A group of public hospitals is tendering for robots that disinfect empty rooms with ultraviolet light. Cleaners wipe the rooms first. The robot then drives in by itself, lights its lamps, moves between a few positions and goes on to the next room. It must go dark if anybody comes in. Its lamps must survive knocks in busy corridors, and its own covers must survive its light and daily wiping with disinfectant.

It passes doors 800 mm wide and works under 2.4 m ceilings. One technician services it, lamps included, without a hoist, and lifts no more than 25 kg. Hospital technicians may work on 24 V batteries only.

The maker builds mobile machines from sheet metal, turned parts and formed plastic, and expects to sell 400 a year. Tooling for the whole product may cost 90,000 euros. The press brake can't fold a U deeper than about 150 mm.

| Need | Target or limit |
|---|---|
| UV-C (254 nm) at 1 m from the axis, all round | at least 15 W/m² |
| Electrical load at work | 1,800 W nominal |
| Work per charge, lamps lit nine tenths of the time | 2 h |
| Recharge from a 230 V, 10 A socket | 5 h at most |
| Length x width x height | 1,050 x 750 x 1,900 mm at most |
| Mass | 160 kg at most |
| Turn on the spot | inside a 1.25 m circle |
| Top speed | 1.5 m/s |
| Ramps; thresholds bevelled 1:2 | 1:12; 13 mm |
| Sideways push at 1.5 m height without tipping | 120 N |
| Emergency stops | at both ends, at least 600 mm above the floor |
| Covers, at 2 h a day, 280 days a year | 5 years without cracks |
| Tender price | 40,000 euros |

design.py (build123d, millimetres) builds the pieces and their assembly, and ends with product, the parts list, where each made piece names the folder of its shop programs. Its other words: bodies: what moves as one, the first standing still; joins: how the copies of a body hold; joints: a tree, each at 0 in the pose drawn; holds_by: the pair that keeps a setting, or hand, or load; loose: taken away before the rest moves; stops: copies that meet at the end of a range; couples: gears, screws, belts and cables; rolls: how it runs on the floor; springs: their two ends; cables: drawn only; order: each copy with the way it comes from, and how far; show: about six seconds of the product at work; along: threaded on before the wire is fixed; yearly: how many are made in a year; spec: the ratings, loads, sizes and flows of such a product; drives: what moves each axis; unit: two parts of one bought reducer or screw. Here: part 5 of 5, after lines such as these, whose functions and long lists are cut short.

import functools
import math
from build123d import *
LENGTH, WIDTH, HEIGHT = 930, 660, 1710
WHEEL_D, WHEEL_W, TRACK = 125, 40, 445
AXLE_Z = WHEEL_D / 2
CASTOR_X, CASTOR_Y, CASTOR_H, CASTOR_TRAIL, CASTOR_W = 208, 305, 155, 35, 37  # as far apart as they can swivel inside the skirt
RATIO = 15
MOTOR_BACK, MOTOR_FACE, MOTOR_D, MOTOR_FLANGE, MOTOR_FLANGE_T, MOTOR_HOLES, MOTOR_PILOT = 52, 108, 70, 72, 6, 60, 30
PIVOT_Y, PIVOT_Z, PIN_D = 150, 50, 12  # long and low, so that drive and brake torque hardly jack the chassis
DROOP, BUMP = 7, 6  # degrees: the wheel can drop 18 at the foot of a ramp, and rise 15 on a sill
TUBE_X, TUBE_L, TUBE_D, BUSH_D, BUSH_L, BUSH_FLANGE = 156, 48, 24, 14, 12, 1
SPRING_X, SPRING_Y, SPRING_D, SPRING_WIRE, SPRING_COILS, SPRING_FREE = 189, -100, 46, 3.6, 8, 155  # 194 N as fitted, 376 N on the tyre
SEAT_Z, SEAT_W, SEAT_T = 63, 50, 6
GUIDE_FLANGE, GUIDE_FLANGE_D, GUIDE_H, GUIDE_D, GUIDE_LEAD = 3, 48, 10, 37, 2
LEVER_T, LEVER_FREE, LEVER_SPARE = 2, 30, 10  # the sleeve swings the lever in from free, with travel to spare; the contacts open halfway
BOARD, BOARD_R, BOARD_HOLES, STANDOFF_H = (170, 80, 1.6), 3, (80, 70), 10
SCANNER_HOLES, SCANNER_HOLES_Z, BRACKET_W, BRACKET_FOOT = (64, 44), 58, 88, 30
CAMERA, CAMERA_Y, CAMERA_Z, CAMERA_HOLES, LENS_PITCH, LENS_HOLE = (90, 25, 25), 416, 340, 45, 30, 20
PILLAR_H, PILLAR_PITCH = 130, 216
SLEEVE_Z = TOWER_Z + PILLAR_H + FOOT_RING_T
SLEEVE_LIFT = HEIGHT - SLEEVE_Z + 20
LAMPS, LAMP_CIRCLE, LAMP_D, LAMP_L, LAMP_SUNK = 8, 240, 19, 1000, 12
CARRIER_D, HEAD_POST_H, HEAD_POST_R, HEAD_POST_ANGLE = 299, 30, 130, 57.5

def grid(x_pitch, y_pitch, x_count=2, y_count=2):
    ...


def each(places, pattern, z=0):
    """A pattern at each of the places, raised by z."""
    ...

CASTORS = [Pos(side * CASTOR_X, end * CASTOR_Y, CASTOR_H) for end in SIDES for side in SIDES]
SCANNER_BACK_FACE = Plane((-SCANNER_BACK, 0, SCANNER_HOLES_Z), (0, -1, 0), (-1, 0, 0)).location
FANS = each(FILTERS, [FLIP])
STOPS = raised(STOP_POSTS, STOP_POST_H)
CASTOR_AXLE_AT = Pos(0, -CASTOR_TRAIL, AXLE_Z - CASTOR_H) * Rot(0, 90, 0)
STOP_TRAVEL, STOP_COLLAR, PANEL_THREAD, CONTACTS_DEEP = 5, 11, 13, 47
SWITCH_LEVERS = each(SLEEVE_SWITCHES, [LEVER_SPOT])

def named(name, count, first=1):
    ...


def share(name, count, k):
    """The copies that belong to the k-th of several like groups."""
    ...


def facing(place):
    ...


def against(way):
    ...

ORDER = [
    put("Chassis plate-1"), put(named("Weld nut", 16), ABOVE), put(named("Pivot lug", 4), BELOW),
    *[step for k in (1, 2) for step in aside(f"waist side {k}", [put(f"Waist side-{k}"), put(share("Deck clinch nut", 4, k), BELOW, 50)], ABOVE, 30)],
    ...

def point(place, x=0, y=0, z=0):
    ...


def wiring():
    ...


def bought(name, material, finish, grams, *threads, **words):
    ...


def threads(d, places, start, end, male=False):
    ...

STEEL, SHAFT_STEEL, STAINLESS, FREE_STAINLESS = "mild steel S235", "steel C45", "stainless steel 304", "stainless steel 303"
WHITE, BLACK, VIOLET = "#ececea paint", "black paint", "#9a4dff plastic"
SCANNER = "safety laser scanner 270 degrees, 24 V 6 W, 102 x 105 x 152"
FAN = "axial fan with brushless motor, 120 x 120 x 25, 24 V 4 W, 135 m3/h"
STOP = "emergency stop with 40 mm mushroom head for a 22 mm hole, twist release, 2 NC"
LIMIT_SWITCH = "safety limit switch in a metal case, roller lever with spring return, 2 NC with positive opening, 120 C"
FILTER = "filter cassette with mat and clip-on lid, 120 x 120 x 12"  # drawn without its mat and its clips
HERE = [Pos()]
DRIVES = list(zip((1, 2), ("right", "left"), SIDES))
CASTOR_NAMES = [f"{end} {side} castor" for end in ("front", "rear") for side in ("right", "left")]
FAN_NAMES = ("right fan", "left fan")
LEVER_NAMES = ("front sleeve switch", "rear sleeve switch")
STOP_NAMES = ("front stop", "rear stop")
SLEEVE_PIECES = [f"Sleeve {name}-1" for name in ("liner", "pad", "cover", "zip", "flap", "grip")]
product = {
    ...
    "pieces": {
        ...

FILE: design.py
        "Emergency stop body": bought(STOP, "PA6", "black plastic", 14, threads(22, HERE, -PANEL_THREAD, -0.5, True)),
        "Emergency stop button": bought(STOP, "PA6", "red plastic", 14),
        "Emergency stop nut": bought(STOP, "PA6", "grey plastic", 4, threads(22, HERE, -6, 0)),
        "Emergency stop contacts": bought(STOP, "PA6", "grey plastic", 28),
        "Safety laser scanner": bought(SCANNER, "aluminium", "yellow paint", 1000, threads(5, each([SCANNER_BACK_FACE], grid(*SCANNER_HOLES)), 0, -10)),
        "Scanner window": bought(SCANNER, "PC", "black plastic", 200),
        "Depth camera": bought("stereo depth camera 90 x 25 x 25, USB 5 V 2 W", "aluminium", BLACK, 75, threads(3, grid(CAMERA_HOLES, 0, 2, 1), 0, 4)),
        "Person detector": bought("60 GHz radar presence detector for moving machines, 120 degrees, 8 m, with own-speed input by CAN, self-testing, two contacts that open on presence or fault, 24 V 1.5 W",
                                  "ABS", "black plastic", 45),
        "Head junction box": bought("passive junction box, four ports: contacts in series on two channels, supply and CAN in parallel", "PA6", "black plastic", 70),
        "Sleeve switch": bought(LIMIT_SWITCH, "aluminium", BLACK, 70),
        "Sleeve switch lever": bought(LIMIT_SWITCH, STAINLESS, "stainless steel", 12),
        "Tower thermostat": bought("bimetal thermostat with flange, opens at 75 C, gold contacts", "aluminium", "aluminium", 5),
        "Side status light": bought("self-adhesive RGB LED light bar with diffuser 580 x 24 x 9, 24 V 5 W", "PC", VIOLET, 150),
        "End status light": bought("self-adhesive RGB LED light bar with diffuser 290 x 24 x 9, 24 V 2.5 W", "PC", VIOLET, 75),
        "UVC lamp": bought("UV-C amalgam lamp 254 nm, 180 W, 19 x 1000, ozone-free, G10q base", "quartz glass", "clear", 150),
        "Lamp socket": bought("ceramic lamp socket G10q, 600 V 4 A", "ceramic", "white", 35),
        "Lamp grommet": bought("silicone grommet for a 26 mm hole, 26 x 19, 6 mm panel", "silicone", "grey rubber", 3, flexible=True),
        "Reflector grommet": bought("silicone grommet for an 8 mm hole, 8 x 4, 1 mm panel", "silicone", "grey rubber", 0.5, flexible=True),
        "Head grommet": bought("silicone grommet for a 20 mm hole, 20 x 15, 6 mm panel", "silicone", "grey rubber", 2, flexible=True),
        "Mast seal": bought("silicone pipe grommet for a 105 mm hole and a 100 mm tube, 6 mm panel", "silicone", "grey rubber", 15, flexible=True),
        "Socket V-ring": bought("silicone V-ring for a 19 mm shaft", "silicone", "grey rubber", 1.5, flexible=True),
        "Fan frame": bought(FAN, "PBT-GF30", "black plastic", 100),
        "Fan rotor": bought(FAN, "PBT-GF30", "dark grey plastic", 70),
        "Fan filter": bought(FILTER, "ABS", "black plastic", 32),
        "Filter lid": bought(FILTER, "ABS", "black plastic", 18),
        **{name: bought("low-profile rubber grommet for a 40 mm hole, 40 x 32, 6 mm panel", "rubber", "black rubber", 7, flexible=True) for name in ("Chassis grommet", "Deck grommet")},
        "Tower grommet": bought("low-profile rubber grommet for a 20 mm hole, 20 x 15, 10 mm panel", "rubber", "black rubber", 3, flexible=True),
        "Rear deck grommet": bought("low-profile rubber grommet for a 25 mm hole, 25 x 19, 6 mm panel", "rubber", "black rubber", 3, flexible=True),
        "Frame grommet": bought("low-profile rubber grommet for a 32 mm hole, 32 x 25, 3 mm panel", "rubber", "black rubber", 4, flexible=True),
        "Waist grommet": bought("low-profile rubber grommet for a 12 mm hole, 12 x 8, 3 mm panel", "rubber", "black rubber", 1, flexible=True),
        "Tower seal": bought("silicone edge seal with a side bulb for a 3 mm panel, joined to a ring of 372", "silicone", "#ececea rubber", 100, flexible=True),
        "Cable saddle": bought("latching cable saddle 43 x 40, self-adhesive", "PA6", "white plastic", 4),
        "Sleeve zip": bought("open-end zip, 990 long", "fabric", "#ececea fabric", 18),

        **{name: {"bought": "ISO4762 M8x20"} for name in ("Wheel screw, thread lock", "Mast screw, thread lock")},
        **{name: {"bought": "ISO4762 M6x16"} for name in ("Guide screw, thread lock", "Plate screw, thread lock", "Deck screw, thread lock", "Guard screw, thread lock", "Head screw, thread lock")},
        **{name: {"bought": "ISO7380 M5x10"} for name in ("Keeper screw, thread lock", "Strap screw, thread lock", "Belly screw, thread lock",
                                                           "Scanner screw, thread lock", "Bracket screw, thread lock", "Frame screw, thread lock", "Earth screw")},
        **{name: {"bought": "ISO4762 M4x16"} for name in ("Motor screw, thread lock", "Reflector foot screw, thread lock", "Reflector top screw, thread lock")},
        **{name: {"bought": "ISO7380 M4x8"} for name in ("Base unit screw, thread lock", "Frame unit screw, thread lock", "Junction box screw", "Detector screw")},
        **{name: {"bought": "ISO7380 M3x8"} for name in ("Board screw", "Thermostat screw")},
        **{name: {"bought": "ISO7380 M5x12"} for name in ("Battery door screw, thread lock", "Inverter tray screw, thread lock")},
        "Deck unit screw, nylon patch": {"bought": "ISO7380 M4x8"},  # bought with a dry patch to DIN 267-28, since liquid thread lock cracks the PC and ABS cases
        "Rail screw, thread lock": {"bought": "ISO4762 M5x16"},
        "Sleeve switch screw, thread lock": {"bought": "ISO4762 M4x25"},
        "Socket screw": {"bought": "ISO7380 M3x10"},  # set with thread sealant
        "Head cap screw": {"bought": "ISO7380 M4x10"},
        "Stop post screw, nylon patch": {"bought": "ISO7380 M4x10"},
        "Camera screw": {"bought": "ISO7380 M3x6"},
        "Castor bolt, thread lock": {"bought": "ISO4017 M8x16"},
        "Cover screw": {"bought": "ISO4017 M4x20"},  # a spanner reaches them through the scanner slot
        "Tower plate screw, thread lock": {"bought": "ISO4762 M6x20"},
        "Housing screw, thread lock": {"bought": "ISO4762 M5x65"},
        "Brake screw, thread lock": {"bought": "ISO4762 M3x40"},
        "Fan screw": {"bought": "ISO4762 M4x35"},
        "Skirt screw": {"bought": "ISO7380 M5x25"},
        "Stud nut": {"bought": "ISO7040 M8"},
        "Weld nut": bought("hexagon weld nut DIN 929 M8", STEEL, BLACK, 6, threads(8, HERE, -0.9, 6.5)),
        "Skirt rivet nut": bought("blind rivet nut M5, flat head, sheet 0.5-3, steel", "zinc steel", "zinc steel", 2, threads(5, HERE, -4.3, -9.8), set=True),
        **{name: {"bought": "CLINCH M4"} for name in ("Clinch nut M4", "Tray clinch nut", "Reflector clinch nut", "Carrier clinch nut M4")},
        **{name: {"bought": "CLINCH M6"} for name in ("Clinch nut M6", "Deck clinch nut", "Carrier clinch nut M6")},
        "Clinch standoff": {"bought": "STANDOFF M3x10"},
        "Threaded insert": {"bought": "INSERT M4x8"},
        "Cover washer": bought("self-retaining spacer washer M4, 12 x 5, polyamide", "PA6", "black plastic", 0.6),
        "Skirt spacer": bought("aluminium round spacer M5 x 8, plain, outside 10", "aluminium", "aluminium", 1.2),
        "Hexagon standoff": bought("brass board standoff M3 x 10 with a 6 mm stud", "brass", "brass", 2.2,
                                   threads(3, HERE, 0, -6, True), threads(3, HERE, STANDOFF_H, STANDOFF_H - 7.5)),
        "Head standoff": bought("male-female hexagon standoff M6 x 30 + 10, 10 across flats, zinc steel", "zinc steel", "zinc steel", 19,
                                threads(6, HERE, 0, -10, True), threads(6, HERE, HEAD_POST_H, HEAD_POST_H - 14)),

        "Pillar": bought("male-female hexagon standoff M6 x 130 + 10, 10 across flats, zinc steel", "zinc steel", "zinc steel", 87,
                         threads(6, HERE, 0, -10, True), threads(6, HERE, PILLAR_H, PILLAR_H - 14)),
    },
    "bodies": {
        "frame": ["Chassis plate-1"],
        **{f"{name} arm": [*[f"{piece}-{k}" for piece in ("Swing arm", "Pivot tube", "Spring seat", "Spring guide", "Guide screw, thread lock", "Bearing housing", "Bearing cap",
                                                          "Gearbox case", "Motor stator", "Brake body", "Encoder body")],
                           *share("Pivot bush", 2, k), *share("Bearing outer ring", 2, k),
                           *share("Housing screw, thread lock", 4, k), *share("Motor screw, thread lock", 4, k), *share("Brake screw, thread lock", 3, k)]
           for k, name, _ in DRIVES},
        **{f"{name} wheel": [*[f"{piece}-{k}" for piece in ("Wheel shaft", "Gearbox carrier", "Gearbox key", "Wheel key", "Hub spacer", "Wheel hub", "Tyre", "Wheel washer",
                                                            "Wheel screw, thread lock")], *share("Bearing inner ring", 2, k)] for k, name, _ in DRIVES},
        **{f"{name} rotor": [f"{piece}-{k}" for piece in ("Motor rotor", "Gearbox sun", "Brake disc", "Encoder disc")] for k, name, _ in DRIVES},
        **{f"{name} fork": [f"Castor fork-{k}"] for k, name in enumerate(CASTOR_NAMES, 1)},
        **{f"{name} wheel": [f"Castor wheel-{k}"] for k, name in enumerate(CASTOR_NAMES, 1)},
        **{name: [f"Fan rotor-{k}"] for k, name in enumerate(FAN_NAMES, 1)},
        **{name: [f"Emergency stop button-{k}"] for k, name in enumerate(STOP_NAMES, 1)},
        **{name: [f"Sleeve switch lever-{k}"] for k, name in enumerate(LEVER_NAMES, 1)},
        "sleeve": SLEEVE_PIECES,
    },
    "joins": [
        # MIG stitch welds on the chassis and the arms, projection welds under the nuts, TIG on the mast
        *[[copy, "Chassis plate-1", "weld"] for copy in (*named("Weld nut", 16), *named("Pivot lug", 4), *named("Waist side", 2), *named("Waist end", 2))],
        *[[f"{piece}-{k}", f"Swing arm-{k}", "weld"] for k in (1, 2) for piece in ("Pivot tube", "Spring seat")],
        ["Mast foot-1", "Mast-1", "weld"], ["Mast top-1", "Mast-1", "weld"],
        *[[bush, f"Pivot tube-{k}", "press"] for k in (1, 2) for bush in share("Pivot bush", 2, k)],  # sold oversize for an H7 seat, drawn at the nominal size
        *[[ring, f"Wheel shaft-{k}", "press"] for k in (1, 2) for ring in share("Bearing inner ring", 2, k)],
        *[[f"Tyre-{k}", f"Wheel hub-{k}", "overmould"] for k in (1, 2)],
        # The sun's clamp ring and the set screws of the two discs, all sold with their units, grip the motor's shaft and its flat
        *[[f"{piece}-{k}", f"Motor rotor-{k}", "press"] for k in (1, 2) for piece in ("Gearbox sun", "Brake disc", "Encoder disc")],
        *[[nut, panel, "press"] for panel, nuts in (
            ("Waist side-1", share("Deck clinch nut", 4, 1)), ("Waist side-2", share("Deck clinch nut", 4, 2)), ("Control tray-1", named("Tray clinch nut", 8)),
            ("Frame wall-1", named("Clinch nut M6", 3) + named("Clinch nut M4", 8)), ("Battery door-1", named("Clinch nut M4", 8, 9)),
            ("Right frame side-1", named("Clinch nut M6", 2, 4) + named("Clinch nut M4", 10, 17)), ("Left frame side-1", named("Clinch nut M6", 2, 6) + named("Clinch standoff", 6)),
            ("Sensor carrier-1", named("Carrier clinch nut M4", 10) + named("Carrier clinch nut M6", 4)))
          for nut in nuts],
        *[[f"Reflector clinch nut-{k}", f"Reflector-{k}", "press"] for k in range(1, LAMPS + 1)],
        # The inserts are melted in with a hot tip; their knurl, which stands out into the plastic, is not drawn
        *[[insert, post, "press"] for insert, post in zip(named("Threaded insert", 14), named("Cover boss", 10) + named("Cap boss", 4))],
        *[[nut, f"Skirt-{k}", "crimp"] for k in (1, 2) for nut in share("Skirt rivet nut", 4, k)],
        # Methacrylate on the bosses; elastic tape under the shield, pads, saddles and light bars; contact adhesive in the sleeve;
        # silicone adhesive on the radar windows, and as a sealing bed under the socket plate's rim
        *[[post, cover, "glue"] for cover, posts in (("Hood-1", named("Cover boss", 6)), ("Cowl-1", named("Cover boss", 4, 7)), ("Head cap-1", named("Cap boss", 4))) for post in posts],
        ["Crown shield-1", "Cowl-1", "glue"],  # on a masked patch, since tape doesn't take on PVDF; the barrier runs 5 under the shield's edge
        *[[pad, hat, "glue"] for pad, hat in zip(named("Strap pad", 2), named("Drive battery strap", 2))],
        *[[pad, panel, "glue"] for k, panel in enumerate(("Frame wall-1", "Battery door-1"), 1) for pad in share("Side pad", 2, k)],
        *[[window, "Sensor carrier-1", "glue"] for window in named("Radar window", 4)], ["Socket plate-1", "Foot ring-1", "glue"],
        *[[saddle, "Chassis plate-1", "glue"] for saddle in named("Cable saddle", 4)],
        *[[copy, f"{side} frame side-1", "glue"] for k, side in enumerate(("Right", "Left"), 1) for copy in share("Cable saddle", 2, k + 2)],
        *[[f"{bar} status light-{k}", f"Skirt-{k}", "glue"] for k in (1, 2) for bar in ("Side", "End")],
        ["Sleeve pad-1", "Sleeve liner-1", "glue"], ["Sleeve cover-1", "Sleeve pad-1", "glue"], ["Sleeve zip-1", "Sleeve cover-1", "sew"],
        ["Sleeve flap-1", "Sleeve cover-1", "sew"],  # along one edge only, so that it folds back from the zip
        ["Sleeve grip-1", "Sleeve flap-1", "sew"],
        *[[f"UVC lamp-{k}", f"Lamp socket-{k}", "press"] for k in range(1, LAMPS + 1)],  # sprung contacts grip the pins, and a lamp pulls out upward by hand
    ],
    "joints": [
        *[joint for k, name, side in DRIVES for joint in (
            {"name": f"{name} suspension", "type": "hinge", "on": "frame", "moves": f"{name} arm", "at": [side * (TUBE_X + TUBE_L / 2), PIVOT_Y, PIVOT_Z], "axis": [1, 0, 0],
             "range": [-BUMP, DROOP]},
            {"name": f"{name} wheel", "type": "hinge", "on": f"{name} arm", "moves": f"{name} wheel", "at": [side * TRACK / 2, 0, AXLE_Z], "axis": [-1, 0, 0]},
            {"name": f"{name} rotor", "type": "hinge", "on": f"{name} arm", "moves": f"{name} rotor", "at": [side * MOTOR_FACE, 0, AXLE_Z], "axis": [-1, 0, 0]})],
        *[joint for name, place in zip(CASTOR_NAMES, CASTORS) for joint in (
            {"name": f"{name} swivel", "type": "hinge", "on": "frame", "moves": f"{name} fork", "at": list(point(place)), "axis": [0, 0, 1]},
            {"name": f"{name} wheel", "type": "hinge", "on": f"{name} fork", "moves": f"{name} wheel", "at": list(point(place * CASTOR_AXLE_AT)), "axis": [-1, 0, 0]})],
        *[{"name": name, "type": "hinge", "on": "frame", "moves": name, "at": list(point(place)), "axis": [0, 0, 1]} for name, place in zip(FAN_NAMES, FANS)],
        *[{"name": name, "type": "slide", "on": "frame", "moves": name, "at": list(point(place)), "axis": against(facing(place)), "range": [0, STOP_TRAVEL],
           "holds_by": [f"Emergency stop button-{k}", f"Emergency stop body-{k}"]} for k, (name, place) in enumerate(zip(STOP_NAMES, STOPS), 1)],
        # The sleeve stands on the foot ring and can be lifted off; under a ceiling it is unzipped and unwrapped instead
        {"name": "sleeve", "type": "slide", "on": "frame", "moves": "sleeve", "at": [0, 0, SLEEVE_Z], "axis": [0, 0, 1], "range": [0, SLEEVE_LIFT], "loose": True},
        *[{"name": name, "type": "hinge", "on": "frame", "moves": name, "at": list(point(place)), "axis": facing(place), "range": [-LEVER_FREE, LEVER_SPARE],
           "holds_by": [f"Sleeve switch lever-{k}", f"Sleeve switch-{k}"]} for k, (name, place) in enumerate(zip(LEVER_NAMES, SWITCH_LEVERS), 1)],
    ],
    "stops": [
        *[{"joint": f"{name} suspension", "at": swing, "between": [f"Swing arm-{k}", f"Rubber buffer-{k + skip}"]} for k, name, _ in DRIVES for swing, skip in ((-BUMP, 0), (DROOP, 2))],
        *[{"joint": name, "at": at, "between": [f"Emergency stop button-{k}", f"Emergency stop body-{k}"]} for k, name in enumerate(STOP_NAMES, 1) for at in (0, STOP_TRAVEL)],
        *[{"joint": name, "at": at, "between": [f"Sleeve switch lever-{k}", f"Sleeve switch-{k}"]} for k, name in enumerate(LEVER_NAMES, 1) for at in (-LEVER_FREE, LEVER_SPARE)],
    ],
    "couples": [{"follows": f"{name} rotor", "drive": f"{name} wheel", "ratio": RATIO, "between": [f"Gearbox sun-{k}", f"Gearbox carrier-{k}"], "unit": True} for k, name, _ in DRIVES],
    "springs": [{"copy": f"Wheel spring-{k}", "from": [f"{name} arm", [side * SPRING_X, SPRING_Y, SEAT_Z + GUIDE_FLANGE]], "to": ["frame", [side * SPRING_X, SPRING_Y, CASTOR_H - GUIDE_FLANGE]]}
                for k, name, side in DRIVES],
    "rolls": {"along": [0, 1, 0], "wheels": [*[[f"{name} wheel", f"Tyre-{k}"] for k, name, _ in DRIVES], *[[f"{name} wheel", f"Castor wheel-{k}"] for k, name in enumerate(CASTOR_NAMES, 1)]]},
    "drives": [
        # 0.6 N m rated and 1.4 peak, x 15 x 0.9; 1375 degrees a second on a 125 wheel is 1.5 m/s
        *[{"joint": f"{name} wheel", "by": [f"Motor stator-{k}", f"Motor rotor-{k}"], "rated": 8, "peak": 18.9, "speed": 1375, "brake": True} for k, name, _ in DRIVES],
        *[{"joint": name, "by": [f"Fan frame-{k}", f"Fan rotor-{k}"], "rated": 0.008, "peak": 0.015, "speed": 13800} for k, name in enumerate(FAN_NAMES, 1)],
    ],
    # Rails
    #   24 V 60 A, drive battery and its fuse, 2 x 10 mm2: two-pole drive contactor, the motor controller's power stage, two motors (12 A rated, 28 A peak each).
    #     Before the contactor closes, a fused two-pole relay charges the DC link through 47 ohms.
    #   24 V 6 A, drive battery, 2 x 2.5 mm2: 7.5 A control fuse on the deck, power board and main switch, then computer, safety controller, scanners, detectors, radio receiver, slope sensor,
    #     brakes, status lights and lamp control board, and through 1 A the motor controller's logic, which so keeps encoders, Hall sensors and CAN alive in every stop.
    #   12 V 0.5 A and 5 V, power board: router and the board's own logic. 5 V, lamp control board: its logic.
    #   25.6 V 66 A, lamp battery, 25 mm2: 100 A fuse, two contactors in series, inverter. The battery's poles are dead until the main switch enables them.
    #     The first contactor closes, a fused relay charges the inverter's input through 47 ohms across the second, the second closes, and then the inverter is enabled.
    #   230 V 7 A, inverter with its residual current breaker: eight ballasts, each with a four-core PTFE lead to its lamp.
    #   230 V 6 A from the inlet, or 50 A from the dock collector (2 x 10 mm2): charger, then lamp battery (33 A, 2 x 10 mm2) and drive battery (12 A, 2 x 2.5 mm2).
    #   Earth, 2.5 mm2: inlet, charger, chassis and tower to the deck, inverter to the tower, each end on a bare spot with a screw of its own.
    # Drivers and inputs
    #   Motors with Hall sensors (8 mm) and encoders (4 mm): motor controller, which passes both signals on to the safety controller. That compares them,
    #     picks the scanners' fields by speed, and holds reversing to 0.3 m/s.
    #   Brakes (3 mm): two outputs of the power board, enabled by the safety controller. In its push position the main switch lifts them straight
    #     from either battery, with everything else off.
    #   Status lights (5 mm, four cores: 24 V and a return for each colour): three outputs of the power board.
    #   Scanners (6 mm): safety controller. On a protective stop the motors brake along a monitored ramp; torque off and brakes follow at standstill, and the contactor stays shut.
    #   Slope sensor (4 mm): safety controller, which lowers its speed limit to 0.9 m/s on a ramp.
    #   Both channels of the two stop buttons in series (5 mm), the radio receiver's remote stop (4 mm) or a missed ramp: the safety controller drops the torque, the brakes and all contactors.
    #     The brakes alone stop the robot in 0.82 m from 1.5 m/s on the level, and in 0.73 m from 0.9 m/s down a 1:12 ramp, and the scanners' fields are set for both.
    #   Person detectors (6 mm, two test-pulsed loops), the door unit (by the radio receiver), and sleeve switches and thermostat in series (4 mm, two test-pulsed loops):
    #     safety controller. A person, an opened door, a fitted sleeve, a hot tower, a dead sensor or an open lead drops both lamp contactors and their precharge relay.
    #     Each contactor and relay has a safe output and a cable of its own, with its mirror contact.
    #   The computer sends speed and turn rate to the detectors (CAN, 4 mm), which take the room's own Doppler shift out. The leads in the mast and on the head plate are of PTFE.
    #   The charger's mains-present contact: safety controller, which keeps the torque off while the cord is live.
    #   Scanners' data (5 mm): router, then computer. Camera and warning loudspeaker (USB): computer. Lamp battery's charge and health: RS-485 by way of the power board.
    #   Fans, the inverter's enable input and the lamp-on contacts: lamp control board.
    # Heavy and battery leads, fan wires and earth leads are drawn core by core; every other cable holds its return and all its cores
    # Leads to the control tray, the hatch, the batteries, the skirts, the hood, the cowl and the head have service loops, which are drawn straight
    "cables": wiring(),
    "order": ORDER,
    "show": [
        {"move": {"roll": 300, **{f"{name} suspension": 1 - BUMP for _, name, _ in DRIVES}}, "seconds": 1},
        {"move": {"roll": 600, **{f"{name} suspension": 0 for _, name, _ in DRIVES}}, "seconds": 1},
        {"move": {"sleeve": SLEEVE_LIFT}, "seconds": 1},
        {"move": {name: -LEVER_FREE for name in LEVER_NAMES}, "seconds": 0.2},
        {"light": True, "seconds": 0.5},
        {"move": {"roll": 450, **{f"{name} swivel": 180 for name in CASTOR_NAMES}, **{name: 1080 for name in FAN_NAMES}}, "seconds": 1},
        {"move": {"roll": 0, **{name: 2880 for name in FAN_NAMES}}, "seconds": 1.5},
    ],
    # A charge lasts 1.8 hours with all lamps lit, and 2 with the dark trips between rooms
    "spec": {"size": [WIDTH, LENGTH, HEIGHT], "grams": 140000, "volts": 24, "watts": 1800, "run_hours": 2},
}
